Hand-over after the visit to the city's buildings department. They want a quadcopter that washes and repaints walls from the air, with a forward lance that carries the spray clear of the rotors. Scaffolding for a small stain or graffiti tag costs them more than the job. They buy by tender, and other cities will copy the specification, so plan for 1,000 aircraft a year.

What they need:
- A 10 litre tank on board and no hose to the ground. It flies with 9 kg of liquid, either neutral detergent or thinned water-based paint.
- Spray pressure up to 3.5 bar at the pump.
- Nozzles at least 750 mm ahead of the rotor discs, so that the downwash doesn't take the spray.
- At least 8 minutes of hover with a full tank.
- Take-off mass under 30 kg, the limit of their operating permit.
- With the lance off and the rest packed down, it must go into a van locker 850 mm wide, 850 mm deep and 650 mm high. One person packs it without tools.
- It works outdoors in sun, drizzle and its own spray. Allow for 3 g landings.

It must take the battery packs they already own: 12 cells, 44.4 V, 16 Ah, 180 × 236 × 94 mm, 4.2 kg. Lance joints and nozzle caps must use their M18 × 1.5 sprayer thread.

The tender scores repair by the city's own workshop, so damaged arms, legs and spray parts must come off with ordinary hand tools.

This is a middle-priced product: dearer than a hobby frame, but price still carries much of the score.

Our shop and its usual suppliers cover sheet metal, machining, tube work, welding, plastics moulding of all common kinds, castings, extrusions, rubber, composites, 3D printing, circuit boards, painting and anodising.

**Design reasoning**

**What the aircraft has to carry**

The budget is 17.7 kg dry with the battery. Another 0.5 kg is allowed for wiring, and 9 kg for liquid, so the design mass is 27.2 kg. Each rotor hovers at 27.2 × 9.81 / 4 = 67 N. I size the structure for 147 N a rotor. That gives 588 N against a weight of 267 N, a ratio of 2.2 for gusts and recovery.

**Decisions**

1. **Four 762 mm propellers.** The pack is given, so hover time depends on disc area. At an estimated 72 A, using 80% of the pack, 16 × 0.8 / 72 × 60 = 11 minutes. Propellers of 508 mm would need about 1.5 times the power, which leaves 7.1 minutes and misses the target. Rotor axes stand 708 mm from the centre, so neighbours are 1,001 mm apart and their discs clear each other by 239 mm.

2. **Direct-drive motors.** Hovering takes an estimated 2 N m at 2,800 rpm. Torque rises with thrust, so 147 N takes 2 × 147 / 67 = 4.4 N m. The 8118 outrunner is rated at 2.5 N m and gives 5 N m at its peak, which would do without a reducer, but the margin isn't shown. The off-centre mass (decision 7) raises hover to 2 × 1.14 = 2.3 N m, and the ideal power for 67 N, 515 W, already takes 1.8 N m before any blade drag. Torque has to be measured at 67 × 1.14 = 76 N and at 147 N; if it passes the ratings, a larger motor must go in. The shaft runs in two sealed 12 × 24 × 6 mm bearings. The lower one takes the thrust, and the upper one settles axially before it is bonded, so the pair isn't preloaded by accident.

3. **Arms that fold sideways.** Rigid arms would span 1.76 m over the discs. Detachable arms would fit the locker, but then four connectors carrying 53 A peaks would be opened on every trip. I put a vertical pivot 315 mm out along each arm, 34 mm beside its axis, and fold all arms the same way round by 130°, with the leads running through the joint. The blades fold back along their arms.

4. **A screwed sleeve locks each fold.** The joint carries 147 N × 393 mm = 58 N m. A cross pin or latch would take that on a small area and work loose. Instead a tongue on the fixed half lies along the moving half, and a tapered sleeve wedges the two together. Eleven turns of 3 mm pull the sleeve back 33 mm, which clears the 31 mm of tongue that it covers. It can travel 4 mm further on to take up wear. An O-ring brakes it. Creep and fatigue of the nylon joint under 58 N m still have to be worked out, and checked by a warm load test, before release.

5. **Aluminium inside the fold, carbon outside.** The inner arm is 40 × 2 mm 6061-T6 tube. At the body's last saddle the moment is 147 × 560 mm = 82 N m, which gives 38 MPa. The outer arm is 40 × 1.5 mm carbon tube, where weight counts most. Its rivets sit at the sides, near zero bending stress.

6. **A two-part body as the arm clamp.** Both halves are ribbed PA6-GF30. Five saddle ribs in each half grip each arm tube, and a 5 mm dowel fixes it. The halves close on the tubes alone, and 2 mm foam fills the 1.35 mm seam. Sixteen M5 screws hold them, so one arm can be changed from above.

7. **The lance beside the battery.** A centred lance at leg-clamp height would run through the 180 mm wide pack, and one below the tank would meet the pump. So it runs 121 mm to the right, clamped to the two right legs 132 mm apart. Its tips stand about 880 mm ahead of the discs. The price is an off-centre mass, estimated at under 50 mm from the rotor centre, which asks up to about 14% more from the most loaded rotor. The rear length is only 401 mm, so that it stays on when the aircraft is packed. It starts 90 mm behind the centre, and with its 2 mm collar and 50 mm coupling it ends 401 + 2 + 50 - 90 = 363 mm ahead, inside the packed outline's 380 mm. A rear length of 901 mm would stand 483 mm out of that outline and have to come off with a hex key and a spanner.

8. **A thin lance with a liner.** The tube is 22 × 0.8 mm 6061-T6. Its two lengths weigh 0.24 kg; a 1.5 mm wall would weigh 0.44 kg, nearly all of it ahead. With 0.25 kg allowed at the head, the moment at the front clamp is about 8 N m, or 29 MPa, and 88 MPa at 3 g. A 10 × 8 mm PVC liner holds the liquid. Its hoop stress is 0.35 × 4 / 1 = 1.4 MPa.

9. **Tank between splayed legs.** The HDPE tank hangs under the body, close to the centre, with the pack strapped on top. Its floor drains to a sump. A bought diaphragm pump sits below and feeds the lance through a flow meter. Two flat-fan tips stand 208 mm apart, each behind a strainer with an anti-drip valve.

10. **Bolted tube landing gear.** Legs are 20 × 2.5 mm tube and skids 20 × 4 mm. In a level 3 g landing a leg carries about 200 N. The part across it is 68 N at 405 mm, which gives 51 MPa at the socket's mouth. A landing on one leg sets the walls: it gives 4 × 68 N × 405 mm / 537 mm³ = 205 MPa in the leg, and with the load at the foot's outer end 800 N × 163 mm / 684 mm³ = 191 MPa where the skid leaves its tee. Walls of 1.5 mm would save 0.55 kg but see 293 and 347 MPa, past the alloy's yield of about 240 MPa. Nylon sockets and tees keep every tube straight and cheap to replace.

11. **Electronics out of the wet.** Each speed controller sits potted in its die-cast motor pod, with a pad to carry heat into the metal and short phase leads. The flight controller, receiver and power module stand under a sealed canopy. AWG12 leads run inside the arms, and AWG6 runs to the battery socket on the rear left leg. The rotor branches have no fuses, because one could blow in flight; the controllers limit current instead.

**Making, at 1,000 a year**

- Injection moulding: body, canopy, hinges, sleeves, clamps, caps and blades. Walls are thin and drafted. Large threads and close bores are cut afterwards.
- Rotational moulding: the tank, with closed inserts in the mould and generous radii.
- Die casting: pods and clamp caps, with holes and seats machined where they matter.
- Turning and milling: bell caps, carriers, shafts, hubs, nipples and tips.
- Sawing, and drilling where bolts or rivets pass: all straight metal tubes.
- Laser cutting: tray, propeller straps and battery plate, whose two lips are bent up.
- Die cutting: foam strips, pads and washers.
- Bought: motors' wound and magnetic parts, bearings, carbon tubes, pump, meter, hoses, avionics and fasteners.

**Assembly and service**

1. Build each drive and arm, solder the leads, pot the controller and close the pod.
2. Fit inserts, dowels, leg sockets and distribution board to the lower body.
3. Lay in the arms, then the seam foam and upper body.
4. Add legs, cross clamps and rear lance, then the tank with its pump, then the skids.
5. Connect the hoses, and fit avionics, mast, camera and front lance.
6. Strap in the battery, close the canopy, and fit the propellers and then the battery plug last.

The front lance unscrews at its coupling. The rear length slides out forwards once its hose connector is unscrewed and two clamps are loosened.

**Check against the brief**

- Take-off mass under 30 kg: met, 27.2 kg with the allowance.
- 10 litre tank and 9 kg of liquid: the structure is sized for it; volume to be confirmed by filling. Thinned paint has yet to be run through the meter, 50-mesh strainers and anti-drip valves; if it clogs them, they must be changed along with the tips.
- Nozzles 750 mm ahead of the discs: met, about 880 mm.
- 8 minutes of hover: 11 minutes estimated, to be tested.
- 3.5 bar: missed. The tips pass about 4.6 L/min at that pressure and the pump's open flow is only 5 L/min, so pressure will probably sag with both open. Smaller tips must bring the flow down to what the pump's curve gives at 3.5 bar, which slows the work; if that is too little for a fan, it takes a stronger pump. The pump's curve has to be measured before the tips can be sized.
- Locker: met, about 760 × 760 × 590 mm against 850 × 850 × 650 mm, with the front lance off.
- Packing without tools: to be tested. Arms and blades fold by hand, and the rear lance stays on, since it ends 363 mm ahead of the centre and the packed outline reaches 380 mm. Only the front length, about 1.4 m with its fork, is unscrewed by hand; how well its joint holds hand-tight, under about 6 N m, has to be tested. The parking clip is to be tested as well: its square hook may need a thumb on its tab when closing as well as opening.
- Battery and M18 × 1.5 thread: met in size. The 236 mm pack stands between lips 237 mm apart, and the lance joints and nozzle caps have the M18 × 1.5 thread. Which plug the city's packs carry has to be asked; if it doesn't fit the aircraft's socket, the socket must be changed.
- Sun, drizzle and spray: to be tested.
- 3 g landing: to be tested. The legs stand a level landing at 51 MPa and a landing on one leg at 205 MPa, below their yield, but the nylon fittings need a drop test.
- Repair with hand tools: joints are screwed, but tool access is to be tested. The hinges are bonded to their tubes, so a broken one is changed with its arm.
- Price: not costed. Parts, tooling and assembly have to be priced at 1,000 a year before the tender.

Two more weak spots need early samples: how well the tank's wall closes round its inserts, and how evenly the body grips all four arms.

I still have to put the smaller tips into the model that follows. They hold up its release, as do the checks of the nylon joint (decision 4).

design.py (build123d, millimetres) builds the pieces and their assembly, and ends with product, the parts list, where each made piece names the folder of its shop programs. Its other words: bodies: what moves as one, the first standing still; joins: how the copies of a body hold; joints: a tree, each at 0 in the pose drawn; stops: copies that meet at the end of a range; followers: pushed along until they touch; order: each copy with the way it comes from, and how far; show: about six seconds of the product at work; limbs: a latch, tab or flap that bends as part of its piece; carries: the load of its use; yearly: how many are made in a year; spec: the ratings, loads, sizes and flows of such a product; drives: what moves each axis; tools: tool points with their payload; balances: it walks, flies, swims or balances; harnesses: wires and cables with their ends, holds and runs, cut to length. Part 1 of 4:

FILE: design.py
"""Washing and painting quadcopter: folding arms, a 10 litre tank and a forward lance. The lance points to -y; +x is the aircraft's left."""
from functools import cache
from math import cos, pi, radians, sin, sqrt, tan

from build123d import *


SUB = Mode.SUBTRACT
X, Y, Z = Vector(1, 0, 0), Vector(0, 1, 0), Vector(0, 0, 1)
CLEAR = {3: 3.4, 4: 4.5, 5: 5.5, 6: 6.2}  # clearance holes by screw size
RUBBER_GRIP = 0.8  # how tight rubber is pushed on or in, on the diameter


def four(x, y):
    return [(x, y), (-x, y), (-x, -y), (x, -y)]


# Layout
ARM_Z, ROTOR_R, FOLD_R, ARM_D = 483, 708, 315, 40
CORNERS = ["front right", "front left", "rear left", "rear right"]
ARM_ANGLES = [225, 315, 45, 135]
BLADE_ANGLES = [47, 57, 93, 152]
SPIN = [1, -1, 1, -1]  # 1: anticlockwise from above

# Body: octagons as (half width, half length, distance to the arm faces)
BODY_SPLIT, BODY_FLOOR, BODY_DECK = (137, 179, 163), (126, 160, 150), (133, 173, 159)
LOWER_H, UPPER_H, BODY_WALL = 38, 26, 2.5
RIB, LOW_RIB_H, RIB_DRAFT = 2.2, 10, 0.6
STOP_RIB_R, SADDLE_RIBS, SADDLE_HALF, SADDLE_CRUSH = 88, range(100, 149, 12), 27, 0.06
SEAM_W, SEAM_T, SEAM_GAP = 4.5, 2, 1.35  # foam between the body's halves, which close on the arms alone, and under the pods
UPPER_RIM, SCREW_SEAT = UPPER_H - SEAM_GAP, 4
DOWEL_R, DOWEL_D, DOWEL_L, DOWEL_PROUD = SADDLE_RIBS[2], 5, 16, 3
DOWEL_Z = DOWEL_PROUD - DOWEL_L - ARM_D / 2
BODY_SCREWS = [(r, s * SADDLE_HALF) for r in (SADDLE_RIBS[0], SADDLE_RIBS[-1]) for s in (1, -1)]
BODY_INSERT_D, BODY_INSERT_L, BODY_INSERT_FLANGE, BODY_WASHER = 6.4, 9.5, (9, 1), (10, 5.3, 1)  # set from below, flange under the tower's head
LEG_BOSS_D, LEG_BOSS_H, LEG_INSERT = 10.6, 12, (6, 5, 9)
WELL, DECK_OPENING = 82, (76, 60, 84)
PILOT = 2.4  # for 2.9 thread-forming screws
BOARD_OUTLINE, BOARD_SCREWS, BOARD_POST_H, BOARD_T = (66, 60, 76), four(20, 52), 12, 1.6
TRAY_SIZE, TRAY_SCREWS, TRAY_POST_H, TRAY_T = (84, 156), four(34, 70), 7, 1.52
PAD_SIZE, PAD_CORNER, AVIONICS_Y = (46, 30, 3), 2, (-49, 0, 47)  # receiver, flight controller, power module
RECEIVER, CONTROLLER, POWER_MODULE = (51, 41, 13), (73, 48, 18), (54, 34, 15)
FLOOR_PORTS, PORT_D = [(106, 18), (106, -18), (40, -143), (-40, -143)], 16  # main, pump, puck and camera leads
MAIN_PORT_D, MAIN_LEAD_D = 18, 14.5
DECK_PORTS, DECK_PORT_D, SIGNAL_D, ARM_LEAD_D, BUNG_L = four(42, 106), 13, 4.4, 9.2, 8
CONTROLLER_SOCKETS = {"puck": (1, -15, 6), "board": (1, 2, 8), "receiver": (-1, -14, 4), "lamp": (-1, 0, 5), "power": (-1, 14, 5)}  # side, y, pins
RECEIVER_SOCKETS = {"controller": (-1, 10, 4), "camera": (-1, -2, 5)}
VOLTS = 44.4  # 12 cells
RATED_AMPS, PHASE_AMPS = 22, 26  # one rotor at its rated torque: from the supply, and in a phase
BOARD_SOCKETS = {  # x, y and turn
    "J1": (-30, -28, 135), "J2": (30, -28, 225), "J3": (30, 28, 315), "J4": (-30, 28, 45),  # arm power
    "J5": (-52, -30, 90), "J6": (52, -30, 270), "J7": (52, 30, 270), "J8": (-52, 30, 90),  # throttles
    "J9": (55, 11, 90), "J10": (57, -12, 90), "J11": (-56, 6, 90),  # main lead, pump, power module
    "J12": (42, -2, 90), "J13": (42, 8, 90), "J14": (30, 0, 90)}  # pump command, flow meter, flight controller
ESC_SOCKETS = {"J1": (-23, 0, 90), "J2": (-23, 12, 90), "J3": (24.8, 0, 90)}  # solder lands: supply, throttle, phases
MAIN_PADS = (14, 5.5)  # pitch and hole of the wire pads
AERIAL_Y, WALL_PORT_Z, AERIAL_HOLE, LAMP_HOLE = 62, 24, 6.5, 9
SIDE_LEAN, TAIL_LEAN = (BODY_SPLIT[0] - BODY_FLOOR[0]) / LOWER_H, (BODY_SPLIT[1] - BODY_FLOOR[1]) / LOWER_H

# Canopy: rows of (height over the arm axes, octagon)
CANOPY_ROWS = [(8, (141, 183, 167)), (42, (135, 172, 160)), (62, (88, 128, 118)), (76, (48, 66, 66))]
CANOPY_WALL, CANOPY_BLEND, SKIRT_Z, SKIRT_DIP = 2, 5, 22, (140, 176)
SCOOP_PLAN, SCOOP_Z, SCOOP_LEAN = [(76, 40), (130, 20), (130, 110), (70, 88)], 55, 45  # the floor of the hollow in each rear shoulder
CANOPY_SCREWS, CANOPY_POST_H, CANOPY_WASHER = four(110, 45), 10, (7, 3.1, 1)
SEAL_LINE, GASKET_W, GASKET_T, GASKET_SQUEEZED, GASKET_CORNERS = (125, 160, 137), 8, 3, 2, (10, 4)

# Arm and fold joint; s runs outward from the joint's face
ARM_ROOT, INNER_L, INNER_WALL = 90, 216, 2
OUTER_L, OUTER_WALL = 292, 1.5
SOCKET_D, SOCKET_L, BOND = 46, 60, 0.1
SOCKET_RIVETS, SOCKET_RIVET_D, TUBE_RIVET_S, TUBE_RIVET_D, RIVET_FLAT = (-45, -22), 4, 105, 3.2, 22.1
CORE_TAPER = 0.01  # a side, on cored sockets
LOCK_TAPER, TAKE_UP = 0.04, 4  # the lock's cone, a side, and how much further the sleeve can go to close play
RUN_OUT, TURNING_STOCK = 1.7, 0.2  # pitches left plain at a cut thread's end; mm a side
THREAD_LEAD = 2  # pitches: a spigot's pilot and a socket's counterbore, which clear the mate's run-out
LONGEST_RUN_OUT, LONGEST_LEAD = 4.8, 4.5  # mm: a coarse thread is cut slowly and needs no more
NECK_D, TUBE_S, BARREL_D, BARREL_L, HINGE_L = 46, 49, 50, 98, 112  # 2.6 of wall is left under the barrel's M50 x 3
LOCK_D, TONGUE_L, LOCK_THREAD_S, LOCK_PITCH, LOCK_TURNS = 54, 46, 65, 3, 11
BARREL_THREAD_S = LOCK_THREAD_S - TAKE_UP - LOCK_PITCH
LOCK_RING, LOCK_RING_S, LOCK_GROOVE, RING_LAND_D = (47, 2), 54.5, (47.4, 2.8), 50.7  # an O-ring that brakes the tight sleeve
SLEEVE_S, SLEEVE_L, SLEEVE_D, SLEEVE_RIBS = 15, 83, 60, 16
PIVOT_Y, PIVOT_D, EYE_R, FOLD = 34, 5, 7, 130
LEAF_T, FORK_HALF, LEAF_SPAN, LEAF_LEAN = 5, 13, (14, 51), 0.009
KNUCKLE_HALF, KNUCKLE_CORES = 13.1, [((0, PIVOT_Y), 4.5), ((5, 28), 4)]  # place and size of the cores that keep the knuckle's walls even
CLIP_S, CLIP_W, CLIP_JAW, CLIP_BOLTS, CLIP_HOLE, CLIP_WEB = 36, 16, 3, (60, 72), 3.2, 5.6
CLIP_BACK, CLIP_HOOK, CLIP_BARB, CLIP_TAB = (40, 52), 2.7, 0.8, 13  # the bar at the jaws' roots; how far the jaws catch; the thumb tab
COLLAR_R, COLLAR_W, STEM_D, STEM_SEAT, STEM_GRIP, STEM_PLAY, MAST_L, MAST_WALL = 243, 16, 10, 23, 13, 0.1, 66, 1

# Motor pod; heights over the arm's axis
POD_R, POD_ROOM_R, POD_RIM, DECK_Z, DECK_T, NECK_X = 46, 43.4, -22, 8, 3, -49.3
CLAMP_END, CLAMP_R, CLAMP_GAP, LUG_T, SEAT_DRAFT = -102, 23, 0.6, 6, 0.035
CLAMP_SCREWS = [(x, y) for x in (-93, -66) for y in (28, -28)]
CAP_WINDOW, CAP_WINDOW_Y, CAST_ROUND = (22, 6), 7, 1.5
PEG_X, PEG_D, PEG_H = -79.5, 5, 1.5  # stands in a hole of the carbon tube and sets the rotor's axis upright
CARRIER_SCREWS, COVER_SCREWS = four(14, 14), four(17, 32)
PILOT_D, LEAD_Z, LEAD_HOLE, DECK_STOCK = 30, -10, 13, 0.6
HEAT_X, HEAT_PAD, ESC_Z, ESC_R, ESC_CANS = 26.5, (16, 37, 1.5), 2, 41, four(6, 28)
HEAT_GAP, PHASE_LEADS_D = 1.2, 7.6
POTTING_Z, SHAFT_GASKET, DRAIN_D, DRAINS = -4, (29, 21, 5), 3, [(34, 0), (-16, 0)]
PHASE_WAY_R, PHASE_WAY_ANGLE, PHASE_WAY_D = 36, 45, 10  # where the motor's leads pass deck and board
PHASE_WAY = (X * PHASE_WAY_R).rotate(Axis.Z, PHASE_WAY_ANGLE)
COVER_H, COVER_WALL, LENS_X, LENS_SIZE, LENS_H, LENS_WALL, LENS_FLANGE = 4, 1.8, -35, (38, 16), 11, 1.6, 1.2
STATOR_D, STATOR_BORE, STATOR_H, STATOR_Z, COIL_R, COIL_H = 81, 54, 18, 14, 34, 2.5
BEARING_BORE, BEARING_D, BEARING_W, BEARING_Z = 12, 24, 6, (10, 26)  # 6901
# The lower outer ring is pressed against the carrier's web and takes the thrust. The upper one slides, clear of the web, and is bonded where
# it comes to stand once the screw has clamped both inner rings and their spacer on the sliding journal
BEARING_SEATS, BEARING_FLOAT, JOURNAL_D = (BEARING_D - 0.01, BEARING_D + 0.03), 0.4, BEARING_BORE - 0.01  # M7 and F7, g5
CARRIER_D, CARRIER_WEB_BORE, VENT_R, VENT_D, CARRIER_TAP = 58, 21, 20, 9, 9
INLET_W, INLET_H = 8, 4  # grooves in the carrier's foot that feed and drain its vents
BELL_D, RING_BORE, RING_Z, CAP_Z, BELL_TOP, BOSS_D, BOSS_TOP = 88, 85, (11, 36), 37, 42, 20, 46
FAN_SLOTS, FAN_R, FAN_W, FAN_ROOF = 12, 31, 11.1, 39.5
SHAFT_COLLAR, SHAFT_PRESS, SHAFT_TAP, RETAINER_T = 15, 0.04, 11, 1.2
JOURNAL_RECESS = 0.5  # the journal ends inside the lower inner ring, so that its washer clamps even the narrowest pair of bearings

# Propeller
HUB_L, HUB_W, HUB_T, EAR_T, EAR_R, HUB_SCREWS = 94, 26, 12, 4.5, 5, four(12, 18)
BLADE_PIVOT, ROOT_D, ROOT_T, BUSH_D, WASHER_T = 34, 28, 7, 10, 1.5
# The bolt clamps strap, bush and hub, metal on metal; the blade turns on the bush, and a wave washer sets its friction
BUSH_L, WAVE_WASHER, WAVES, WAVE_GAP = 13, (24, 10.5, 0.3), 3, 0.5
BLADE_STACK = ROOT_T + 2 * WASHER_T + WAVE_GAP
BUSH_SEAT = BUSH_L - BLADE_STACK
STRAP_L, STRAP_W, STRAP_T = 96, 24, 3.04
BLADE_Z = BELL_TOP + HUB_T + WASHER_T + ROOT_T / 2
STRAP_Z = BELL_TOP + HUB_T + BLADE_STACK
BLADE_FOLD, BLADE_LAG, BLADE_LEAD_ANGLE = 90, 121, 147  # for transport; back to the hub, forward to the strap
BLADE_ROWS = [  # radius, chord, twist, thickness
    (40.5, 25, 0, 5.5), (54, 33, 3, 5.6), (68, 41, 12, 5.4), (88, 51, 18, 5), (115, 59, 17.5, 4.4), (155, 60, 13.5, 4.2), (205, 54, 10, 3.8),
    (260, 46, 8, 3.2), (310, 37, 6.7, 2.6), (345, 30, 6, 2.1), (368, 23, 5.7, 1.7), (381, 14, 5.5, 1.4)]
BLADE_EDGE, BLADE_CAMBER, BLADE_LEAD, BLADE_NECK = 0.9, 0.06, 0.42, 115  # inside the neck's radius the section fills out toward the eye

# Landing gear; leg stations run up the leg from the skid's axis
SKID_X, SKID_Z, SKID_L, LEG_Y, SPLAY = 268, 17, 506, 66, 20
LEG_D, LEG_WALL, SKID_WALL, LEG_L, LEG_PLAY = 20, 2.5, 4, 435, 0.1  # walls for a 3 g landing on one leg
FOOT_L, FOOT_END, FOOT_BEVEL, FOOT_BORE = 52, 6, 9, LEG_D - RUBBER_GRIP
TEE_D, TEE_L, TEE_H, TEE_BOLT = 26, 44, 50, 34
LEG_TOP = (ARM_Z - LOWER_H - SKID_Z) / cos(radians(SPLAY))
LEG_TOP_X = SKID_X - LEG_TOP * sin(radians(SPLAY))
LEG_SOCKET_L, LEG_SOCKET_BOLT, FLANGE_T = 50, 32, 4.4
FLANGE_SCREWS = [(-2, 22), (-2, -22), (-25, 0)]
TANK_CLAMP_AT, TANK_CLAMP_W, PINCH_R, SLIT, EAR_HALF = 305, 24, 16, 2, 6
CROSS_W, CROSS_OFFSET, PLUG_CLAMP_AT = 16, 25, 372

# Tank: the outlines of its skeleton, which the skin surrounds at TANK_ROUND
TANK_ROUND, TANK_WALL, TANK_TOP, TANK_BOTTOM, SUMP_BOTTOM, SUMP_BLEND, TANK_LEAN = 12, 3.2, 328, 208, 186, 6, 6
TANK_PLAN = [(36, -305), (73, -258), (137, -100), (137, 92), (66, 198)]
TANK_BILGE, TANK_CHIN, TANK_TAIL = ((58, 220), (145, 308)), ((-200, 220), (-315, 314)), ((100, 220), (210, 292))
SUMP_ROWS = [(198, 36, -218, -158), (268, 46, -238, -112)]  # height, half width, front, back
FILLER_Y, FILLER_D, FILLER_H, FILLER_PITCH, FILLER_BORE, FILLER_TURNS = -240, 100, 33, 6, 88, 3.25
OUTLET_Y, OUTLET_D, OUTLET_H, OUTLET_PITCH, OUTLET_BORE = -190, 42, 19, 2, 34
OUTLET_WALL, FILLER_WALL, SEAL_T, SEAL_SQUEEZED = 2.6, 3.2, 2, 1.6
NECK_FLANGE, NECK_SPIGOT, CAP_GAP = 3.5, 2, 4  # of the spin-welded necks
FILLER_GASKET, OUTLET_GASKET = (FILLER_D - FILLER_PITCH + RUBBER_GRIP, FILLER_BORE - 5, SEAL_T), (OUTLET_D - OUTLET_PITCH - 0.2, OUTLET_BORE - 4, SEAL_T)
MOUNT_X, MOUNT_Z, POCKET_X, POCKET_W = 124, 302, 106, 44
INSERT_FLANGE, INSERT_WALL, INSERT_L = 1, 3, 11  # moulded in; the wall runs unbroken over each
BATTERY, BATTERY_Y = (180, 236, 94), -21
BATTERY_PAD, BATTERY_PAD_X = (12, 210, 2), 79
PLATE_SIZE, PLATE_SCREWS, PLATE_T, SPACER_H = (200, 272), four(60, 127), 1.9, 4
PLATE_Z = TANK_TOP + INSERT_FLANGE + SPACER_H
LIP_W, LIP_H, LIP_PLAY, LIP_BEND, LIP_RELIEF = 80, (14, 7), 0.5, 2, 3  # bent up before and behind the battery, which is lifted in over the rear one
BELT_Y, BELT_W, BELT_T = (-12, 62), 25, 1.5
PUMP_Y, PUMP_SCREWS, PUMP_AXIS, PUMP_PORT = 55, four(31, 22), -28, -45
HOSE_D, HOSE_BORE, ELBOW_L, ELBOW_SEAT = 12, 8, 26, 10
BARB_D, COLLET_D = 8.3, 11.7
LINE_X, LINE_Z, METER_X, METER_Y = 105, 146, 15, -80

# Lance; M18 x 1.5 sprayer threads at its joints and at the nozzle caps, M14 x 1.5 at the nozzles' ports
LANCE_D, LANCE_AT, LANCE_DIP, LANCE_TAIL = 22, 362, 1.7, 90
LANCE_WALL = 0.8  # thin drawn tube, so that the aircraft balances near its middle
REAR_LANCE_L, FRONT_LANCE_L = 401, 1271  # the rear length stays on, inside the packed outline
PIPE_D, PIPE_PITCH, PIPE_BORE, PIPE_L = 18, 1.5, 8, 24
NIPPLE_COLLAR, NIPPLE_SPIGOT = 2, 36
LINER_D, LINER_SEAT, LINER_MOUTH, DRILL_CONE = 10, 16, 16, 0.3  # the liquid runs in a liner, flush with the nipples' bores; a drill's point for its diameter
COUPLING_D, COUPLING_L, COUPLING_BEVEL = 26, 2 * PIPE_L + SEAL_SQUEEZED, 1.5
FORK_ROOT, FORK_ROOT_D, FORK_SPAN, FORK_DROP, FORK_D, FORK_WALL = 50, 26, 104, 20, 17, 2.5
SPIGOT_AT, SPIGOT_D, SPIGOT_L = 25, 14, 14
LANCE_WASHER, SEAL_WASHER = ((d - PIPE_PITCH - 0.2, PIPE_BORE - 0.4, SEAL_T) for d in (PIPE_D, SPIGOT_D))
NOZZLE_D, NOZZLE_L, NOSE_D, NOSE_L, SEAL_RECESS = 28, 20, 18, 14, 1
TIP_FLANGE, TIP_FLANGE_T, TIP_D, TIP_L, TIP_BEVEL = 16, 2, 10, 16, 2
TIP_BORE, TIP_CHAMBER, ORIFICE, ORIFICE_END = 6, 10, 2.4, 14.3
FAN_VEE, FAN_VEE_DEPTH = 60, 2.1  # a V across the blind orifice opens a slit of 1.8 mm2: a flat fan, 2.3 L/min at 3.5 bar
STRAINER_D, STRAINER_L, STRAINER_FLANGE = 9, 28, (12, 1)
NOZZLE_CAP_L = 25


# ---------------------------------------------------------------- sketches
def outline(points, plane=Plane.XY, radius=0):
    with BuildSketch(plane) as sketch:
        Polygon(*points, align=None)
        if radius:
            fillet(sketch.vertices(), radius)
    return sketch.sketch


def profile(points, at=(0, 0, 0)):
    """A half section of (radius, height) points about the upright through at."""
    return outline(points, Plane(at, x_dir=X, z_dir=-Y))


def disc(d, at=(0, 0, 0), way=Z):
    with BuildSketch(Plane(at, z_dir=way)) as sketch:
        Circle(d / 2)
    return sketch.sketch


def discs(d, points, z=0):
    with BuildSketch(Plane.XY.offset(z)) as sketch:
        with Locations(*points):
            Circle(d / 2)
    return sketch.sketch


def oblong(x0, x1, y0, y1, z=0, radius=0):
    return outline([(x0, y0), (x1, y0), (x1, y1), (x0, y1)], Plane.XY.offset(z), radius)


def octagon_points(size, inset=0):
    w, l, d = (v - inset for v in size)
    s = d * sqrt(2)
    return [(w, s - w), (s - l, l), (l - s, l), (-w, s - w), (-w, w - s), (l - s, -l), (s - l, -l), (w, w - s)]


def octagon(size, z=0, inset=0, radius=0):
    return outline(octagon_points(size, inset), Plane.XY.offset(z), radius)


def turned(points):
    with BuildPart() as part:
        revolve(profile(points), Axis.Z)
    return part.part


def tube(d, bore, length):
    with BuildPart() as part:
        with BuildSketch():
            Circle(d / 2)
            Circle(bore / 2, mode=SUB)
        extrude(amount=length)
    return part.part


def tapered(sketch, height, angle):
    """A sketch on Plane.XY, drawn up with draft on its sides."""
    with BuildPart() as part:
        extrude(sketch, height, dir=Z)
        draft(part.faces().sort_by(Axis.Z)[1:-1], Plane.XY, angle)
    return part.part


def drafted(sketch, half, angle):
    """The same to both sides of Plane.XY."""
    with BuildPart() as part:
        add(tapered(sketch, half, angle))
        mirror(about=Plane.XY)
    return part.part


def run_out(pitch):
    return min(RUN_OUT * pitch, LONGEST_RUN_OUT)


def thread_lead(pitch):
    return min(THREAD_LEAD * pitch, LONGEST_LEAD)


def tapped_line(d, pitch, depth, machined):
    """(radius, depth) points from the mouth to the floor of a cored hole that is threaded after moulding."""
    r, core, start, end = d / 2, (d - pitch) / 2, thread_lead(pitch), depth - run_out(pitch)
    wall = [(r, start), (r, end), (core, end)] if machined else [(core - 0.03 + CORE_TAPER * (depth - start), start)]
    return [(r + 0.5, 0), (r + 0.2, start), *wall, (core - 0.03, depth)]


def threaded_line(d, pitch, start, end, machined):
    """(radius, height) points from the shoulder to the piloted tip of a spigot that is threaded after moulding."""
    r, pilot, last = d / 2, d / 2 - 0.65 * pitch, end - thread_lead(pitch)
    bevel = min(pitch / 2, 1)
    if machined:
        return [(r, start), (r, last - bevel), (pilot, last), (pilot, end)]
    r, pilot = r + TURNING_STOCK, pilot + TURNING_STOCK
    return [(r + 1.6 * CORE_TAPER * (last - start), start), (r, last - 0.8 * bevel), (pilot + 0.1, last + 0.2), (pilot, end)]


def grip_ribs(r0, r1, z0, z1, count, width=2.6):
    """Ribs round a cap or sleeve, their crests falling from r0 at z0 to r1 at z1."""
    with BuildPart() as rib:
        loft([oblong(r0 - 2.4, r0, -width / 2, width / 2, z0), oblong(r1 - 2.4, r1, -width / 4, width / 4, z1)])
    return [Rot(0, 0, 360 * k / count) * rib.part for k in range(count)]


# ---------------------------------------------------------------- body
def body_half(floor, height):
    """A ribbed tub with four arm saddles, its floor on z = 0 and the split at height."""
    with BuildPart() as shell:
        loft([octagon(floor), octagon(BODY_SPLIT, height)])
        fillet(shell.edges().filter_by(lambda e: e.center().Z < height - 1), 4)
        room = loft([octagon(floor, 0, BODY_WALL + 0.2), octagon(BODY_SPLIT, height, BODY_WALL + 0.2)], mode=Mode.PRIVATE)
        add(room.split(Plane.XY.offset(BODY_WALL)), mode=SUB)
    with BuildPart() as half:
        with BuildSketch(Plane.XY.offset(2)):
            with PolarLocations(0, 4, 45), Locations(*[(r, 0) for r in (STOP_RIB_R, *SADDLE_RIBS)]):
                Rectangle(RIB, 2 * SADDLE_HALF)
        extrude(amount=height - 2, taper=RIB_DRAFT)
        with BuildSketch(Plane.XY.offset(2)):
            with PolarLocations(0, 4, 45), Locations((STOP_RIB_R - 2, SADDLE_HALF), (STOP_RIB_R - 2, -SADDLE_HALF)):
                Rectangle(90, RIB, align=(Align.MIN, Align.CENTER))
        extrude(amount=height - 2, taper=RIB_DRAFT)
        bay = SADDLE_HALF * sqrt(2)
        with BuildSketch(Plane.XY.offset(2)):
            for y in (WELL + 6, -WELL - 6, 124, -124):
                with Locations((0, y)):
                    Rectangle(2 * (abs(y) - bay), RIB - 0.4)
            with Locations((WELL + 36, 0), (-WELL - 36, 0)):
                Rectangle(60, RIB - 0.4)
        extrude(amount=LOW_RIB_H - 2, taper=RIB_DRAFT)
        with BuildSketch(Plane.XY.offset(2)):
            with Locations((WELL + 6, 0), (-WELL - 6, 0)):
                Rectangle(RIB - 0.4, 2 * (WELL + 6 - bay))
            with Locations(*four(24, WELL + 56)):
                Rectangle(RIB - 0.4, 100)
        extrude(amount=LOW_RIB_H - 2, taper=RIB_DRAFT)
        loft([octagon(floor, 0, 1.6), octagon(BODY_SPLIT, height, 1.6)], mode=Mode.INTERSECT)
        add(shell.part)
        for angle in ARM_ANGLES:
            way = X.rotate(Axis.Z, angle)
            extrude(disc(ARM_D - SADDLE_CRUSH, way * ARM_ROOT + Z * height, way), 90, mode=SUB)
            extrude(disc(ARM_D - 8, way * (STOP_RIB_R - 3) + Z * height, way), 6, mode=SUB)
    return half.part


def side_port(side):
    """The lower body's outer face where an aerial stands."""
    return Plane((side * (BODY_FLOOR[0] + SIDE_LEAN * WALL_PORT_Z), AERIAL_Y, WALL_PORT_Z), x_dir=Y * side, z_dir=(side, 0, -SIDE_LEAN))


def tail_port():
    return Plane((0, BODY_FLOOR[1] + TAIL_LEAN * (WALL_PORT_Z - 4), WALL_PORT_Z - 4), x_dir=X, z_dir=(0, 1, -TAIL_LEAN))


def round_body(points):
    return [Vector(p).rotate(Axis.Z, angle) for angle in ARM_ANGLES for p in points]


def flange_screw_places():
    return [(side * (LEG_TOP_X + x), side * (y + end * LEG_Y)) for side in (1, -1) for end in (-1, 1) for x, y in FLANGE_SCREWS]


def tower_core(grow=0):
    return turned([(0, 0), (5.2 + grow, 0), (4.7 + grow, LOWER_H - BODY_INSERT_L), (0, LOWER_H - BODY_INSERT_L)])


def tower_foot(grow=0):
    """Where an outer tower stands out of the body's sloping wall."""
    return turned([(0, 0), (7 + grow, 0), (7.25 + grow, LOWER_H / 2), (0, LOWER_H / 2)])


def make_lower_body(machined=True):
    places, dowels, dowel_floor = round_body(BODY_SCREWS), round_body([(DOWEL_R, 0)]), LOWER_H + DOWEL_Z
    tower, foot, core = turned([(0, 2), (8.1, 2), (6.7, LOWER_H), (0, LOWER_H)]), tower_foot(), tower_core()
    with BuildPart() as towers:
        with Locations(*places):
            add(tower)
        loft([octagon(BODY_FLOOR, 0, 1.8), octagon(BODY_SPLIT, LOWER_H, 1.8)], mode=Mode.INTERSECT)
    with BuildPart() as part:
        add(body_half(BODY_FLOOR, LOWER_H))
        add(towers.part)
        with Locations(*round_body(BODY_SCREWS[2:])):
            add(foot)
        with Locations(*places):
            add(core, mode=SUB)
        extrude(discs(BODY_INSERT_D, places), LOWER_H, mode=SUB)
        extrude(discs(DOWEL_D + 4, dowels, 2), LOWER_H - ARM_D / 2 - 2.2, taper=RIB_DRAFT)
        extrude(discs(DOWEL_D - 0.04, dowels, dowel_floor), DOWEL_L, mode=SUB)
        extrude(discs(6.8, BOARD_SCREWS, 2), BOARD_POST_H - 2, taper=1)
        extrude(discs(PILOT, BOARD_SCREWS, BODY_WALL), BOARD_POST_H, mode=SUB)
        extrude(discs(LEG_BOSS_D, flange_screw_places(), 2), LEG_BOSS_H - 2, taper=1)
        extrude(discs(LEG_INSERT[0], flange_screw_places()), LEG_INSERT[2] + 1, mode=SUB)
        extrude(discs(MAIN_PORT_D, FLOOR_PORTS[:1]) + discs(PORT_D, FLOOR_PORTS[1:]), BODY_WALL, mode=SUB)
        if machined:
            for port, d in ((side_port(1), AERIAL_HOLE), (side_port(-1), AERIAL_HOLE), (tail_port(), LAMP_HOLE)):
                extrude(disc(d, port.origin, port.z_dir), 4, both=True, mode=SUB)
    return part.part


def make_upper_body():
    """Built deck down; it is turned over on the aircraft."""
    tower = turned([(0, 2), (7.7, 2), (7, UPPER_H), (0, UPPER_H)])
    well = turned([(0, 0), (5.9, 0), (5.3, UPPER_RIM - SCREW_SEAT), (CLEAR[5] / 2, UPPER_RIM - SCREW_SEAT), (CLEAR[5] / 2, UPPER_H), (0, UPPER_H)])
    canopy_post = turned([(2, 0), (4.2, 0), (4, -CANOPY_POST_H), (2, -CANOPY_POST_H)])
    tray_post = turned([(PILOT / 2, 0), (3.4, 0), (3.2, -TRAY_POST_H), (PILOT / 2, -TRAY_POST_H)])
    with BuildPart() as part:
        add(body_half(BODY_DECK, UPPER_H))
        with Locations(*round_body(BODY_SCREWS)):
            add(tower)
            add(well, mode=SUB)
        with Locations(*CANOPY_SCREWS):
            add(canopy_post)
        with Locations(*TRAY_SCREWS):
            add(tray_post)
        extrude(discs(PILOT, TRAY_SCREWS), BODY_WALL, mode=SUB)
        extrude(octagon(DECK_OPENING, radius=6), BODY_WALL, mode=SUB)
        extrude(discs(DECK_PORT_D, DECK_PORTS), BODY_WALL, mode=SUB)
        split(bisect_by=Plane.XY.offset(UPPER_RIM), keep=Keep.BOTTOM)
    return part.part


def seam_points(k):
    """A strip along the body's rim from arm to arm: k = 0 at the side, 1 at the tail."""
    def line(inset):
        corners, r, half = octagon_points(BODY_SPLIT, inset), BODY_SPLIT[2] - inset, ARM_D / 2 - 0.4
        ends = [Vector(r, s * half).rotate(Axis.Z, 90 * k - 45 * s) for s in (1, -1)]
        return [(ends[0].X, ends[0].Y), corners[2 * k - 1], corners[2 * k], (ends[1].X, ends[1].Y)]
    return line(0) + line(SEAM_W)[::-1]


def seam_strip(k):
    with BuildPart() as part:
        extrude(outline(seam_points(k)), SEAM_T)
    return part.part


def make_side_gasket():
    return seam_strip(0)


def make_end_gasket():
    return seam_strip(1)


@cache
def canopy_form(inset):
    """The faceted dome, its faces set in by inset."""
    moves = [(1, 0), (0.9, 0.75), (0.3, 0.95), (0.2, 1)]  # how far in and down each blend's centre lies
    creases = [[Vector(x, y, z - CANOPY_BLEND * down) for x, y in octagon_points(size, CANOPY_BLEND * inward)] for (z, size), (inward, down) in zip(CANOPY_ROWS, moves)]
    facets = [(low[k - 1], low[k], high[k], high[k - 1]) for low, high in zip(creases, creases[1:]) for k in range(8)]
    with BuildPart() as scoops:
        extrude(outline(SCOOP_PLAN, Plane.XY.offset(SCOOP_Z + CANOPY_BLEND)), 22)
        draft(scoops.faces().sort_by(Axis.Z)[1:-1], Plane.XY.offset(SCOOP_Z + CANOPY_BLEND), -SCOOP_LEAN)
        offset(amount=CANOPY_BLEND + inset, kind=Kind.ARC)
        mirror(about=Plane.YZ)
    with BuildPart() as form:
        add(Solid(Shell([Face(Wire.make_polygon(corners)) for corners in (creases[0][::-1], *facets, creases[-1])])))
        offset(amount=CANOPY_BLEND - inset, kind=Kind.ARC)
        add(scoops.part, mode=SUB)
    return form.part


def skirt_line(lift=0):
    """What lies under the skirt's edge, seen from the side: it clears the arms and dips at nose and tail."""
    low, (near, far) = CANOPY_ROWS[0][0] + 0.5 + lift, SKIRT_DIP
    return outline([(-250, -50), (250, -50), (250, low), (far, low), (near, SKIRT_Z + lift), (-near, SKIRT_Z + lift), (-far, low), (-250, low)], Plane.YZ)


def make_canopy():
    seat, lip = UPPER_H + CANOPY_POST_H, UPPER_H + GASKET_SQUEEZED
    cup = turned([(0, seat), (5.8, seat), (7, seat + 30), (0, seat + 30)])
    well = turned([(0, seat), (CLEAR[3] / 2, seat), (CLEAR[3] / 2, seat + CANOPY_WALL), (4, seat + CANOPY_WALL), (5.2, seat + 30), (0, seat + 30)])
    with BuildPart() as inside:
        loft([octagon(SEAL_LINE, lip, -0.6), octagon(SEAL_LINE, lip + 30, -1)])
        loft([octagon(SEAL_LINE, lip, 0.6), octagon(SEAL_LINE, lip + 30, 1)], mode=SUB)
        with Locations(*CANOPY_SCREWS):
            add(cup)
    with BuildPart() as part:
        add(canopy_form(0))
        add(canopy_form(CANOPY_WALL) - inside.part, mode=SUB)
        with Locations(*CANOPY_SCREWS):
            add(well, mode=SUB)
        extrude(skirt_line(), 200, both=True, mode=SUB)
    return part.part


def make_canopy_gasket():
    with BuildPart() as part:
        extrude(octagon(SEAL_LINE, 0, -GASKET_W / 2, GASKET_CORNERS[0]), GASKET_T)
        extrude(octagon(SEAL_LINE, 0, GASKET_W / 2, GASKET_CORNERS[1]), GASKET_T, mode=SUB)
    return part.part


def make_tray():
    with BuildPart() as part:
        with BuildSketch():
            RectangleRounded(*TRAY_SIZE, 6)
            with Locations(*TRAY_SCREWS):
                Circle(CLEAR[3] / 2, mode=SUB)
            with Locations(*four(32, 40)):
                SlotOverall(30, 6, rotation=90, mode=SUB)
        extrude(amount=TRAY_T)
    return part.part


def block(size, radius):
    with BuildPart() as part:
        with BuildSketch():
            RectangleRounded(size[0], size[1], radius)
        extrude(amount=size[2])
    return part.part


def make_damping_pad():
    return block(PAD_SIZE, PAD_CORNER)


def make_distribution_board():
    with BuildPart() as part:
        extrude(octagon(BOARD_OUTLINE), BOARD_T)
        extrude(discs(3.2, BOARD_SCREWS), BOARD_T, mode=SUB)
        with Locations(BOARD_SOCKETS["J9"][:2]), GridLocations(0, MAIN_PADS[0], 1, 2):
            Hole(MAIN_PADS[1] / 2)
    return part.part


# ---------------------------------------------------------------- arms
def make_inner_arm():
    with BuildPart() as part:
        extrude(disc(ARM_D, way=X), INNER_L)
        extrude(disc(ARM_D - 2 * INNER_WALL, way=X), INNER_L, mode=SUB)
        extrude(disc(DOWEL_D + 0.1, (DOWEL_R - ARM_ROOT, 0, 0), -Z), ARM_D, mode=SUB)
        extrude(discs(SOCKET_RIVET_D + 0.1, [(FOLD_R + s - ARM_ROOT, 0) for s in SOCKET_RIVETS]), ARM_D, both=True, mode=SUB)
    return part.part


def make_outer_arm():
    """Cut and drilled in one set-up: two holes for the hinge's rivets, one for the pod's peg."""
    with BuildPart() as part:
        extrude(disc(ARM_D, way=X), OUTER_L)
        extrude(disc(ARM_D - 2 * OUTER_WALL, way=X), OUTER_L, mode=SUB)
        extrude(disc(TUBE_RIVET_D + 0.1, X * (TUBE_RIVET_S - TUBE_S), Y), ARM_D, both=True, mode=SUB)
        extrude(disc(PEG_D + 0.1, X * (ROTOR_R + PEG_X - FOLD_R - TUBE_S), -Z), ARM_D, mode=SUB)
    return part.part


def folded(s, y=0):
    """Where a point of the moving half lies, in the fixed half's plan, once the arm is folded."""
    return Vector(s, y - PIVOT_Y).rotate(Axis.Z, FOLD) + Y * PIVOT_Y


CLIP_EYES = [folded(CLIP_S, reach) for reach in CLIP_BOLTS]


def leaf_face(y):
    """The height of a fixed leaf's outer face."""
    return FORK_HALF + LEAF_T - LEAF_LEAN * (y - LEAF_SPAN[0])


def leaves(plan, eyes, inner):
    """A pair of drafted hinge leaves, inner from the middle plane."""
    root, tip = LEAF_SPAN
    lean = LEAF_LEAN * (tip - root)
    with BuildPart() as part:
        with BuildSketch():
            Polygon(*plan, align=None)
            for at, radius in eyes:
                with Locations(at):
                    Circle(radius)
        extrude(amount=30)
        section = [(root, inner), (tip, inner + lean), (tip, inner + LEAF_T - lean), (root, inner + LEAF_T)]
        extrude(outline(section, Plane.YZ), 80, both=True, mode=Mode.INTERSECT)
        mirror(about=Plane.XY)
    return part.part


def lock_cone(s):
    """The radius of the cone that the tongue and the moving half make together."""
    return LOCK_D / 2 + LOCK_TAPER * (SLEEVE_S - s)


def fixed_hinge_bore():
    seat = ARM_ROOT + INNER_L - FOLD_R
    r = (ARM_D + BOND) / 2
    with BuildPart() as bore:
        revolve(outline([(-SOCKET_L, 0), (-SOCKET_L, r + 1), (-SOCKET_L + 1, r + CORE_TAPER * (SOCKET_L + seat)), (seat, r),
                         (seat, 18), (seat + 2, 18), (seat + 2, 20.6), (0, 21.6), (0, 0)]), Axis.X)
    return bore.part


def make_fixed_hinge(machined=True):
    r, (near, far) = SOCKET_D / 2, CLIP_EYES
    plan = [(far.X - 6.5, 10), (0, 10), (0, PIVOT_Y), (-3, PIVOT_Y + 6), (-18, 33), (-31, 38), (near.X + 3.5, near.Y + 3), (near.X - 3, near.Y + 3.5), (far.X - 3, far.Y + 3.5), (far.X - 5.05, far.Y)]
    with BuildPart() as tongue:
        revolve(outline([(-7, r - 2), (-7, r + 1), (-1, LOCK_D / 2 - 1), (3, lock_cone(3)), (TONGUE_L - 1, lock_cone(TONGUE_L - 1)), (TONGUE_L, lock_cone(TONGUE_L) - 1),
                         (TONGUE_L, NECK_D / 2 + 0.1 + CORE_TAPER * TONGUE_L), (0, NECK_D / 2 + 0.1)]), Axis.X)
        split(bisect_by=Plane.XZ.offset(0.2))
    with BuildPart() as part:
        revolve(outline([(-SOCKET_L, 0), (-SOCKET_L, r - 1), (-SOCKET_L + 1, r), (-14, r), (0, LOCK_D / 2 - 0.8), (0, 0)]), Axis.X)
        add(tongue.part)
        add(leaves(plan, [((0, PIVOT_Y), EYE_R), (near, 5), (far, 5)], FORK_HALF))
        add(fixed_hinge_bore(), mode=SUB)
        if machined:
            extrude(discs(PIVOT_D + 0.1, [(0, PIVOT_Y)]), 30, both=True, mode=SUB)
            extrude(discs(CLIP_HOLE, CLIP_EYES), 30, both=True, mode=SUB)
            extrude(discs(SOCKET_RIVET_D + 0.1, [(s, 0) for s in SOCKET_RIVETS]), 30, both=True, mode=SUB)
    return part.part


def moving_hinge_bores():
    """The cable way from the joint's face, and the carbon tube's socket."""
    r = (ARM_D + BOND) / 2
    with BuildPart() as way:
        with BuildSketch(Plane.YZ):
            Circle(LOCK_D / 2 - 3.6)
            with Locations((3, 0)):
                Rectangle(30, 60, align=(Align.MIN, Align.CENTER), mode=Mode.INTERSECT)
        extrude(amount=TUBE_S - 4, taper=2)
        extrude(disc(NECK_D - 6, way=X), TUBE_S - 2.6, taper=RIB_DRAFT)
        extrude(disc(ARM_D - 2 * OUTER_WALL, way=X), TUBE_S)
    with BuildPart() as socket:
        revolve(outline([(TUBE_S, 0), (TUBE_S, r), (HINGE_L - 1, r + CORE_TAPER * (HINGE_L - TUBE_S - 1)), (HINGE_L, r + 0.9), (HINGE_L, 0)]), Axis.X)
    return way.part, socket.part


def knuckle():
    """It fills the fork of the fixed leaves, so that the pin bears along its whole length."""
    root, tip = LEAF_SPAN
    end = KNUCKLE_HALF - LEAF_LEAN * (tip - root)
    with BuildPart() as part:
        with BuildSketch():
            Polygon((0, 10), (SLEEVE_S - TAKE_UP, 10), (SLEEVE_S - TAKE_UP - 0.5, 27), (5.5, PIVOT_Y + 4), (0, PIVOT_Y), align=None)
            with Locations((0, PIVOT_Y)):
                Circle(EYE_R)
        extrude(amount=KNUCKLE_HALF, both=True)
        extrude(outline([(root, -KNUCKLE_HALF), (tip, -end), (tip, end), (root, KNUCKLE_HALF)], Plane.YZ), SLEEVE_S, both=True, mode=Mode.INTERSECT)
    return part.part


def make_moving_hinge(machined=True):
    """From the joint's face: knuckle, neck and half cone, the barrel with its O-ring and thread, the riveted collar."""
    r, collar, floor, half = BARREL_D / 2, SOCKET_D / 2, LOCK_GROOVE[0] / 2, LOCK_GROOVE[1] / 2
    groove = [(LOCK_RING_S - half - 0.05, r), (LOCK_RING_S - half, floor), (LOCK_RING_S + half, floor), (LOCK_RING_S + half + 0.05, r)]
    with BuildPart() as part:
        revolve(outline([(0, 0), (0, lock_cone(0)), (TUBE_S, lock_cone(TUBE_S)), (TUBE_S, 0)]), Axis.X)
        split(bisect_by=Plane.XZ, keep=Keep.BOTTOM)
        revolve(outline([(0, 0), (0, NECK_D / 2), (TUBE_S - 2.6, NECK_D / 2 + CORE_TAPER * (TUBE_S - 2.6)), (TUBE_S - 1, r), *groove, (BARREL_L - 2, r), (BARREL_L, collar),
                         (HINGE_L - 0.8, collar), (HINGE_L, collar - 0.8), (HINGE_L, 0)]), Axis.X)
        for s in (1, -1):
            extrude(outline([(BARREL_L + 1, s * collar), (BARREL_L + 3, s * RIVET_FLAT), (HINGE_L, s * RIVET_FLAT), (HINGE_L, s * r), (BARREL_L + 1, s * r)]), 10, both=True, mode=SUB)
        add(knuckle())
        for place, d in KNUCKLE_CORES:
            extrude(discs(d, [place]), KNUCKLE_HALF, both=True, taper=-RIB_DRAFT, mode=SUB)
        add(moving_hinge_bores(), mode=SUB)
        if machined:
            extrude(discs(PIVOT_D + 0.2, [(0, PIVOT_Y)]), 30, both=True, mode=SUB)
            extrude(disc(TUBE_RIVET_D + 0.1, X * TUBE_RIVET_S, Y), 30, both=True, mode=SUB)
    return part.part


def sleeve_bore(machined):
    """A tapered mouth that wedges the fixed half's tongue onto the moving half, a land that squeezes the O-ring, then the thread."""
    shoulder, start, r, core = TUBE_S - SLEEVE_S + TAKE_UP, LOCK_THREAD_S - SLEEVE_S, BARREL_D / 2, (BARREL_D - LOCK_PITCH) / 2
    thread = [(r, start), (r, SLEEVE_L)] if machined else [(core + CORE_TAPER * (SLEEVE_L - start), start), (core, SLEEVE_L)]
    land = [(RING_LAND_D / 2, shoulder + 0.5), (RING_LAND_D / 2 - CORE_TAPER * (start - shoulder), start)]
    return [(lock_cone(SLEEVE_S) + 0.6, 0), *[(lock_cone(SLEEVE_S + z) - 0.01, z) for z in (1, shoulder)], *land, *thread]


def make_lock_sleeve(machined=True):
    r, shoulder = SLEEVE_D / 2, TUBE_S - SLEEVE_S
    with BuildPart() as part:
        revolve(profile([*sleeve_bore(machined), (r - 2.8, SLEEVE_L), (r - 2, SLEEVE_L - 4), (r - 1.4, shoulder + 6), (r - 0.3, shoulder + 2), (r + 0.3, 0)]), Axis.Z)
        add(grip_ribs(r + 1.2, r, 0, SLEEVE_L - 22, SLEEVE_RIBS))
    return part.part


CLIP_R, CLIP_END, JAW_BEND = lock_cone(CLIP_S - CLIP_W / 2) - 0.03, CLIP_BOLTS[1] + CLIP_WEB / 2, CLIP_BACK[0] - 2


def make_parking_clip():
    """Lies flat: the seat and two leaf jaws round the origin, the tail along +x. The folded hinge's half cone snaps in behind the
    lower jaw's barb and the upper jaw's square hook, which lets go only when a thumb lifts its tab."""
    r, out, half, (root, back), end = CLIP_R, CLIP_R + CLIP_JAW, FORK_HALF + 0.2, CLIP_BACK, CLIP_END
    hook = [(-0.3, r), (-0.3, r - CLIP_HOOK), (-2.3, r - CLIP_HOOK), (-8, r + 0.6), (-CLIP_TAB, r + 2.4), (-CLIP_TAB, out + 2), (-4, out - 0.6), (1, out)]
    barb = [(0, -out), (-5, -out), (-5, -r - 1.2), (-1, CLIP_BARB - r), (-0.3, -r)]
    with BuildSketch() as plan:
        Polygon((root, half), (root, r), *hook, (root + 4, out), (back, half + 4), (back, half), (end, half), (end, -half), (back, -half), (back, -half - 4), (root + 4, -out),
                *barb, (root, -r), (root, -half), (10, -half), (10, half), align=None)
        fillet(plan.vertices().filter_by(lambda v: abs(v.X - root) < 0.01), 2)
        with BuildSketch(mode=SUB):
            Circle(r)
            Rectangle(2 * r, 2 * half + 2, align=(Align.MIN, Align.CENTER), mode=Mode.INTERSECT)
    with BuildPart() as cores:
        with BuildSketch(Plane.XY.offset(-CLIP_W / 2)):
            for x0, x1 in ((r + 2, root + 0.5), (root + 2.5, CLIP_BOLTS[0] - CLIP_WEB / 2), (CLIP_BOLTS[0] + CLIP_WEB / 2, CLIP_BOLTS[1] - CLIP_WEB / 2)):
                Polygon((x0, 1), (x1, 1), (x1, half - 2.5), (x0, half - 2.5), align=None)
            Polygon((root + 2.5, half), (back - 2.5, half), (back - 2.5, half + 3.5), (root + 4, r - 1.5), (root + 2.5, r - 1.5), align=None)
        extrude(amount=CLIP_W / 2 - 1.1, taper=1)
        mirror(about=Plane.XZ)
        mirror(about=Plane.XY)
    with BuildPart() as part:
        add(drafted(plan.sketch, CLIP_W / 2, 0.6))
        add(cores.part, mode=SUB)
        for reach in CLIP_BOLTS:
            extrude(disc(CLIP_HOLE, X * reach, Y), 20, both=True, mode=SUB)
    return part.part


def pinch_ring(bore, width, reach, angle=RIB_DRAFT):
    """A slit ring about z whose ears point to +x, still without its bore."""
    with BuildSketch() as plan:
        Circle(bore / 2 + 3.2)
        Rectangle(reach + 5, 2 * EAR_HALF, align=(Align.MIN, Align.CENTER))
    with BuildPart() as ring:
        add(drafted(plan.sketch, width / 2, angle))
        gap = SLIT / 2 + width / 2 * tan(radians(angle + 1))
        waist = [(SLIT / 2, 0), (gap, width / 2), (-gap, width / 2), (-SLIT / 2, 0), (-gap, -width / 2), (gap, -width / 2)]
        extrude(outline(waist, Plane.YZ), reach + 6, dir=X, mode=SUB)
    return ring.part


COLLAR_PINCH, STEM_BOLT, STEM_PAD = ARM_D / 2 + 6, STEM_GRIP / 2, 7.5


def make_arm_collar():
    """Grips an inner arm and holds the puck's mast or the camera's stem in a socket along +y."""
    with BuildPart() as part:
        add(pinch_ring(ARM_D, COLLAR_W, COLLAR_PINCH))
        extrude(disc(STEM_D + 4.6, way=Y), STEM_SEAT + STEM_GRIP)
        extrude(discs(7, [(0, STEM_SEAT + STEM_BOLT)]), STEM_PAD, both=True)
        extrude(disc(STEM_D + STEM_PLAY, Y * STEM_SEAT, Y), 20, mode=SUB)
        extrude(discs(CLEAR[3], [(0, STEM_SEAT + STEM_BOLT)]), STEM_PAD, both=True, mode=SUB)
        extrude(disc(ARM_D), COLLAR_W, both=True, mode=SUB)
        extrude(disc(CLEAR[3], X * COLLAR_PINCH, Y), 10, both=True, mode=SUB)
    return part.part


def make_mast():
    with BuildPart() as part:
        add(tube(STEM_D, STEM_D - 2 * MAST_WALL, MAST_L))
        extrude(disc(CLEAR[3], Z * STEM_BOLT, X), STEM_D, both=True, mode=SUB)
    return part.part


# ---------------------------------------------------------------- drives
def pod_plan(inset=0, z=0):
    """The motor's circle with the neck that leads to the clamp."""
    with BuildSketch(Plane.XY.offset(z)) as plan:
        Circle(POD_R - inset)
        Rectangle(-NECK_X - inset, 2 * (CLAMP_R + 1 - inset), align=(Align.MAX, Align.CENTER))
    return plan.sketch


def clamp_half(base):
    """The upper half of the tube clamp with its four lugs, from height base up, and solid."""
    with BuildPart() as half:
        extrude(disc(2 * CLAMP_R, X * CLAMP_END, X), NECK_X + 3 - CLAMP_END)
        extrude(oblong(CLAMP_END, NECK_X + 3, -40, 40, base), 30, taper=1.5, mode=Mode.INTERSECT)
        with BuildSketch(Plane.XY.offset(base)):
            with Locations(*[(x, 0) for x, y in CLAMP_SCREWS if y > 0]):
                SlotCenterToCenter(2 * CLAMP_SCREWS[0][1], 11, rotation=90)
        extrude(amount=LUG_T - base, taper=2)
    return half.part


def clamp_seat(grow=0):
    with BuildPart() as seat:
        extrude(disc(ARM_D + 2 * grow, X * (NECK_X + grow), -X), 90)
        for s in (1, -1):
            split(bisect_by=Plane((NECK_X + grow, 0, 0), z_dir=(-1, 0, -s * SEAT_DRAFT)))
    return seat.part


def pod_room():
    """The hollow under the deck, less the controller's bosses and its heat sink."""
    under, (w, l, _) = DECK_Z - DECK_T, HEAT_PAD
    boss = turned([(0, ESC_Z), (3.2, ESC_Z), (3.6, under + 1), (0, under + 1)])
    with BuildPart() as hollow:
        extrude(pod_plan(POD_R - POD_ROOM_R), under - POD_RIM)
        draft(hollow.faces().sort_by(Axis.Z)[1:-1], Plane.XY, 2)
        fillet(hollow.edges().filter_by(lambda e: e.center().Z > 1), CAST_ROUND)
    with BuildPart() as room:
        with Locations(Z * POD_RIM):
            add(hollow.part)
        with Locations(*COVER_SCREWS):
            add(boss, mode=SUB)
        loft([oblong(HEAT_X - w / 2 - g, HEAT_X + w / 2 + g, -l / 2 - g, l / 2 + g, z, PAD_CORNER + g) for g, z in ((0, ESC_Z + HEAT_GAP), (0.3, under))], mode=SUB)
    return room.part

def make_motor_pod(machined=True):
    under, stock = DECK_Z - DECK_T, 0 if machined else DECK_STOCK
    with BuildPart() as skirt:
        add(tapered(pod_plan(), -POD_RIM, 1.2))
        add(clamp_half(0))
        split(bisect_by=Plane.XY.offset(-POD_RIM), keep=Keep.BOTTOM)
    with BuildPart() as part:
        add(skirt.part.mirror(Plane.XY))
        add(tapered(pod_plan(), DECK_Z + stock, 2))
        add(clamp_seat().split(Plane.XY, Keep.BOTTOM), mode=SUB)
        extrude(disc(PEG_D, (PEG_X, 0, -ARM_D / 2 - 0.2)), PEG_H + 0.2, taper=3)
        add(pod_room(), mode=SUB)
        extrude(disc(PILOT_D - 0.6, Z * under), DECK_T + 2, taper=5, mode=SUB)
        if machined:
            extrude(disc(PHASE_WAY_D, PHASE_WAY + Z * (under - 1)), DECK_T + 1, mode=SUB)
            extrude(disc(PILOT_D, Z * under), DECK_T, mode=SUB)
            extrude(discs(CLEAR[4], CARRIER_SCREWS, under), DECK_T, mode=SUB)
            extrude(discs(3, COVER_SCREWS, ESC_Z), DECK_Z, mode=SUB)
            extrude(discs(4, CLAMP_SCREWS), -LUG_T, mode=SUB)
            extrude(disc(LEAD_HOLE, (NECK_X - 1, 0, LEAD_Z), X), 7, mode=SUB)
    return part.part


def deck_relief():
    with BuildPart() as relief:
        extrude(oblong(NECK_X - 1.2, 0, -40, 40), DECK_Z + 0.4, taper=2)
    return relief.part


def cap_windows():
    with BuildPart() as windows:
        with BuildSketch(Plane.XY.offset(ARM_D / 2 - 4)):
            with Locations((PEG_X, CAP_WINDOW_Y), (PEG_X, -CAP_WINDOW_Y)):
                SlotOverall(*CAP_WINDOW)
        extrude(amount=8, taper=5)
    return windows.part


def make_clamp_cap(machined=True):
    with BuildPart() as part:
        add(clamp_half(CLAMP_GAP))
        add(clamp_seat(), mode=SUB)
        add(deck_relief(), mode=SUB)
        add(cap_windows(), mode=SUB)
        if machined:
            extrude(discs(CLEAR[4], CLAMP_SCREWS), LUG_T, mode=SUB)
    return part.part


def lens_plan(grow, z):
    with BuildSketch(Plane.XY.offset(z)) as plan:
        SlotOverall(LENS_SIZE[0] + 2 * grow, LENS_SIZE[1] + 2 * grow, rotation=90)
    return plan.sketch


COVER_Z = POD_RIM - SEAM_GAP - COVER_H
COVER_POST = ESC_Z - BOARD_T - COVER_Z


def cover_well(grow=0):
    return turned([(0, 0), (3.6 + grow, 0), (3.2 + grow, COVER_POST - 2 + grow), (0, COVER_POST - 2 + grow)])


def make_pod_cover():
    """A shallow dish on z = 0; its four hollow posts press the speed controller to the deck."""
    with BuildPart() as part:
        loft([pod_plan(3.2), pod_plan(0.5, COVER_H)], ruled=True)
        loft([pod_plan(4.2, COVER_WALL), pod_plan(2.8, COVER_H)], ruled=True, mode=SUB)
        extrude(discs(10, COVER_SCREWS, 1), COVER_POST - 1, taper=1)
        with Locations(*COVER_SCREWS):
            add(cover_well(), mode=SUB)
        extrude(discs(CLEAR[3], COVER_SCREWS), COVER_POST, mode=SUB)
        extrude(Pos(LENS_X, 0) * lens_plan(0.05, 0), COVER_WALL, mode=SUB)
        extrude(discs(DRAIN_D, DRAINS), COVER_WALL, mode=SUB)
    return part.part


POD_GASKET = (0.5, 0.5 + SEAM_W)  # its edges, set in from the pod's


def make_pod_gasket():
    with BuildPart() as part:
        extrude(pod_plan(POD_GASKET[0]), SEAM_T)
        extrude(pod_plan(POD_GASKET[1]), SEAM_T, mode=SUB)
    return part.part


def lens_dome(inset):
    with BuildPart() as dome:
        extrude(lens_plan(-inset, 0), LENS_H - inset, taper=1)
        fillet(dome.edges().group_by(Axis.Z)[-1], 4 - inset)
    return dome.part


def make_lamp_lens():
    """Flange on z = 0, dome up; it hangs the other way up."""
    with BuildPart() as part:
        add(lens_dome(0))
        extrude(lens_plan(1.2, 0), LENS_FLANGE)
        add(lens_dome(LENS_WALL), mode=SUB)
        extrude(disc(DRAIN_D - 1), LENS_H, mode=SUB)
    return part.part


def make_heat_pad():
    return block(HEAT_PAD, PAD_CORNER)


ESC_TAB = (-43.5, 17)  # the end and half width of the tab that carries the lamps


def make_speed_controller():
    with BuildPart() as part:
        with BuildSketch():
            Circle(ESC_R)
            Rectangle(-ESC_TAB[0], 2 * ESC_TAB[1], align=(Align.MAX, Align.CENTER))
            with Locations(*COVER_SCREWS):
                Circle(1.6, mode=SUB)
            with PolarLocations(PHASE_WAY_R + 5, 1, -PHASE_WAY_ANGLE):
                SlotCenterToCenter(10, PHASE_WAY_D, mode=SUB)
        extrude(amount=BOARD_T)
    return part.part


def make_shaft_gasket():
    """Squeezed between board and carrier, it keeps the potting from the shaft and its bearing."""
    return tube(*SHAFT_GASKET)


def make_potting():
    """Poured into the upturned pod once the leads are soldered, round plugs that stand for the cover's posts."""
    board, bush = make_speed_controller(), grommet(PHASE_WAY_D, DECK_T, 0)
    with BuildPart() as part:
        add(pod_room())
        split(bisect_by=Plane.XY.offset(POTTING_Z))
        add([Pos(0, 0, ESC_Z) * FLIP * board, Pos(PHASE_WAY + Z * (DECK_Z - DECK_T)) * bush], mode=SUB)
        extrude(disc(SHAFT_GASKET[0], Z * ESC_Z), DECK_Z, mode=SUB)
        extrude(discs(7.6, CARRIER_SCREWS, ESC_Z + 0.8), DECK_Z, mode=SUB)
        extrude(discs(10, COVER_SCREWS + ESC_CANS, ESC_Z), POD_RIM, mode=SUB)
        extrude(disc(LEAD_HOLE + 1.2, (NECK_X, 0, LEAD_Z), X), 5, mode=SUB)
    return part.part


CARRIER_FOOT, CARRIER_TOP, CARRIER_WEB = DECK_Z - 2.5, STATOR_Z + STATOR_H, (BEARING_Z[0] + BEARING_W, BEARING_Z[1] - BEARING_FLOAT)
CARRIER_VENTS = [(VENT_R, 0), (0, VENT_R), (-VENT_R, 0), (0, -VENT_R)]
LEAD_IN, SLIP, HUB_LEAD_IN = 0.4, 0.06, 0.5  # chamfers, and the play of pilots and bonded seats


def radial_slots(count, r, width, z):
    """Milled slots that run out from a round end at radius r."""
    with BuildSketch(Plane.XY.offset(z)) as slots:
        with PolarLocations(r + 10, count):
            SlotCenterToCenter(20, width)
    return slots.sketch


def make_stator_carrier():
    pilot, web, stator, c = (PILOT_D - SLIP) / 2, CARRIER_WEB_BORE / 2, (STATOR_BORE - SLIP) / 2, LEAD_IN
    (seat, slide), (low, high) = (d / 2 for d in BEARING_SEATS), CARRIER_WEB
    with BuildPart() as part:
        revolve(profile([(seat + c, CARRIER_FOOT), (pilot - c, CARRIER_FOOT), (pilot, CARRIER_FOOT + c), (pilot, DECK_Z), (CARRIER_D / 2, DECK_Z), (CARRIER_D / 2, STATOR_Z),
                         (stator, STATOR_Z), (stator, CARRIER_TOP - c), (stator - c, CARRIER_TOP), (slide + c, CARRIER_TOP), (slide, CARRIER_TOP - c),
                         (slide, high), (web, high), (web, low), (seat, low), (seat, CARRIER_FOOT + c)]), Axis.Z)
        extrude(discs(VENT_D, CARRIER_VENTS, DECK_Z), CARRIER_TOP, mode=SUB)
        extrude(radial_slots(len(CARRIER_VENTS), VENT_R, INLET_W, DECK_Z), INLET_H, mode=SUB)
        extrude(discs(3.3, CARRIER_SCREWS, DECK_Z), CARRIER_TOP, mode=SUB)
        extrude(discs(4, CARRIER_SCREWS, DECK_Z), CARRIER_TAP, mode=SUB)
    return part.part


SPIGOT_Z, SPIGOT_BORE, BELL_BEVEL = RING_Z[1] - 3, 80, (7, 1)


def make_bell_cap():
    """Shut above against spray; the slots under its rim are a fan that draws air through the winding and the carrier."""
    r, spigot, bore, boss, c = BELL_D / 2, (RING_BORE - SLIP) / 2, BEARING_BORE / 2, (BOSS_D - SLIP) / 2, LEAD_IN
    with BuildPart() as part:
        revolve(profile([(bore, CAP_Z), (SPIGOT_BORE / 2, CAP_Z), (SPIGOT_BORE / 2, SPIGOT_Z), (spigot - c, SPIGOT_Z), (spigot, SPIGOT_Z + c), (spigot, RING_Z[1]), (r, RING_Z[1]),
                         (r, BELL_TOP - BELL_BEVEL[1]), (r - BELL_BEVEL[0], BELL_TOP), (boss, BELL_TOP), (boss, BOSS_TOP - c), (boss - c, BOSS_TOP), (bore, BOSS_TOP)]), Axis.Z)
        extrude(discs(3, HUB_SCREWS, CAP_Z), 10, mode=SUB)
        extrude(radial_slots(FAN_SLOTS, FAN_R, FAN_W, FAN_ROOF), SPIGOT_Z - FAN_ROOF, mode=SUB)
    return part.part


SHAFT_ENDS, COLLAR_Z = (BEARING_Z[0] + JOURNAL_RECESS, BOSS_TOP - 0.2), BEARING_Z[1] + BEARING_W
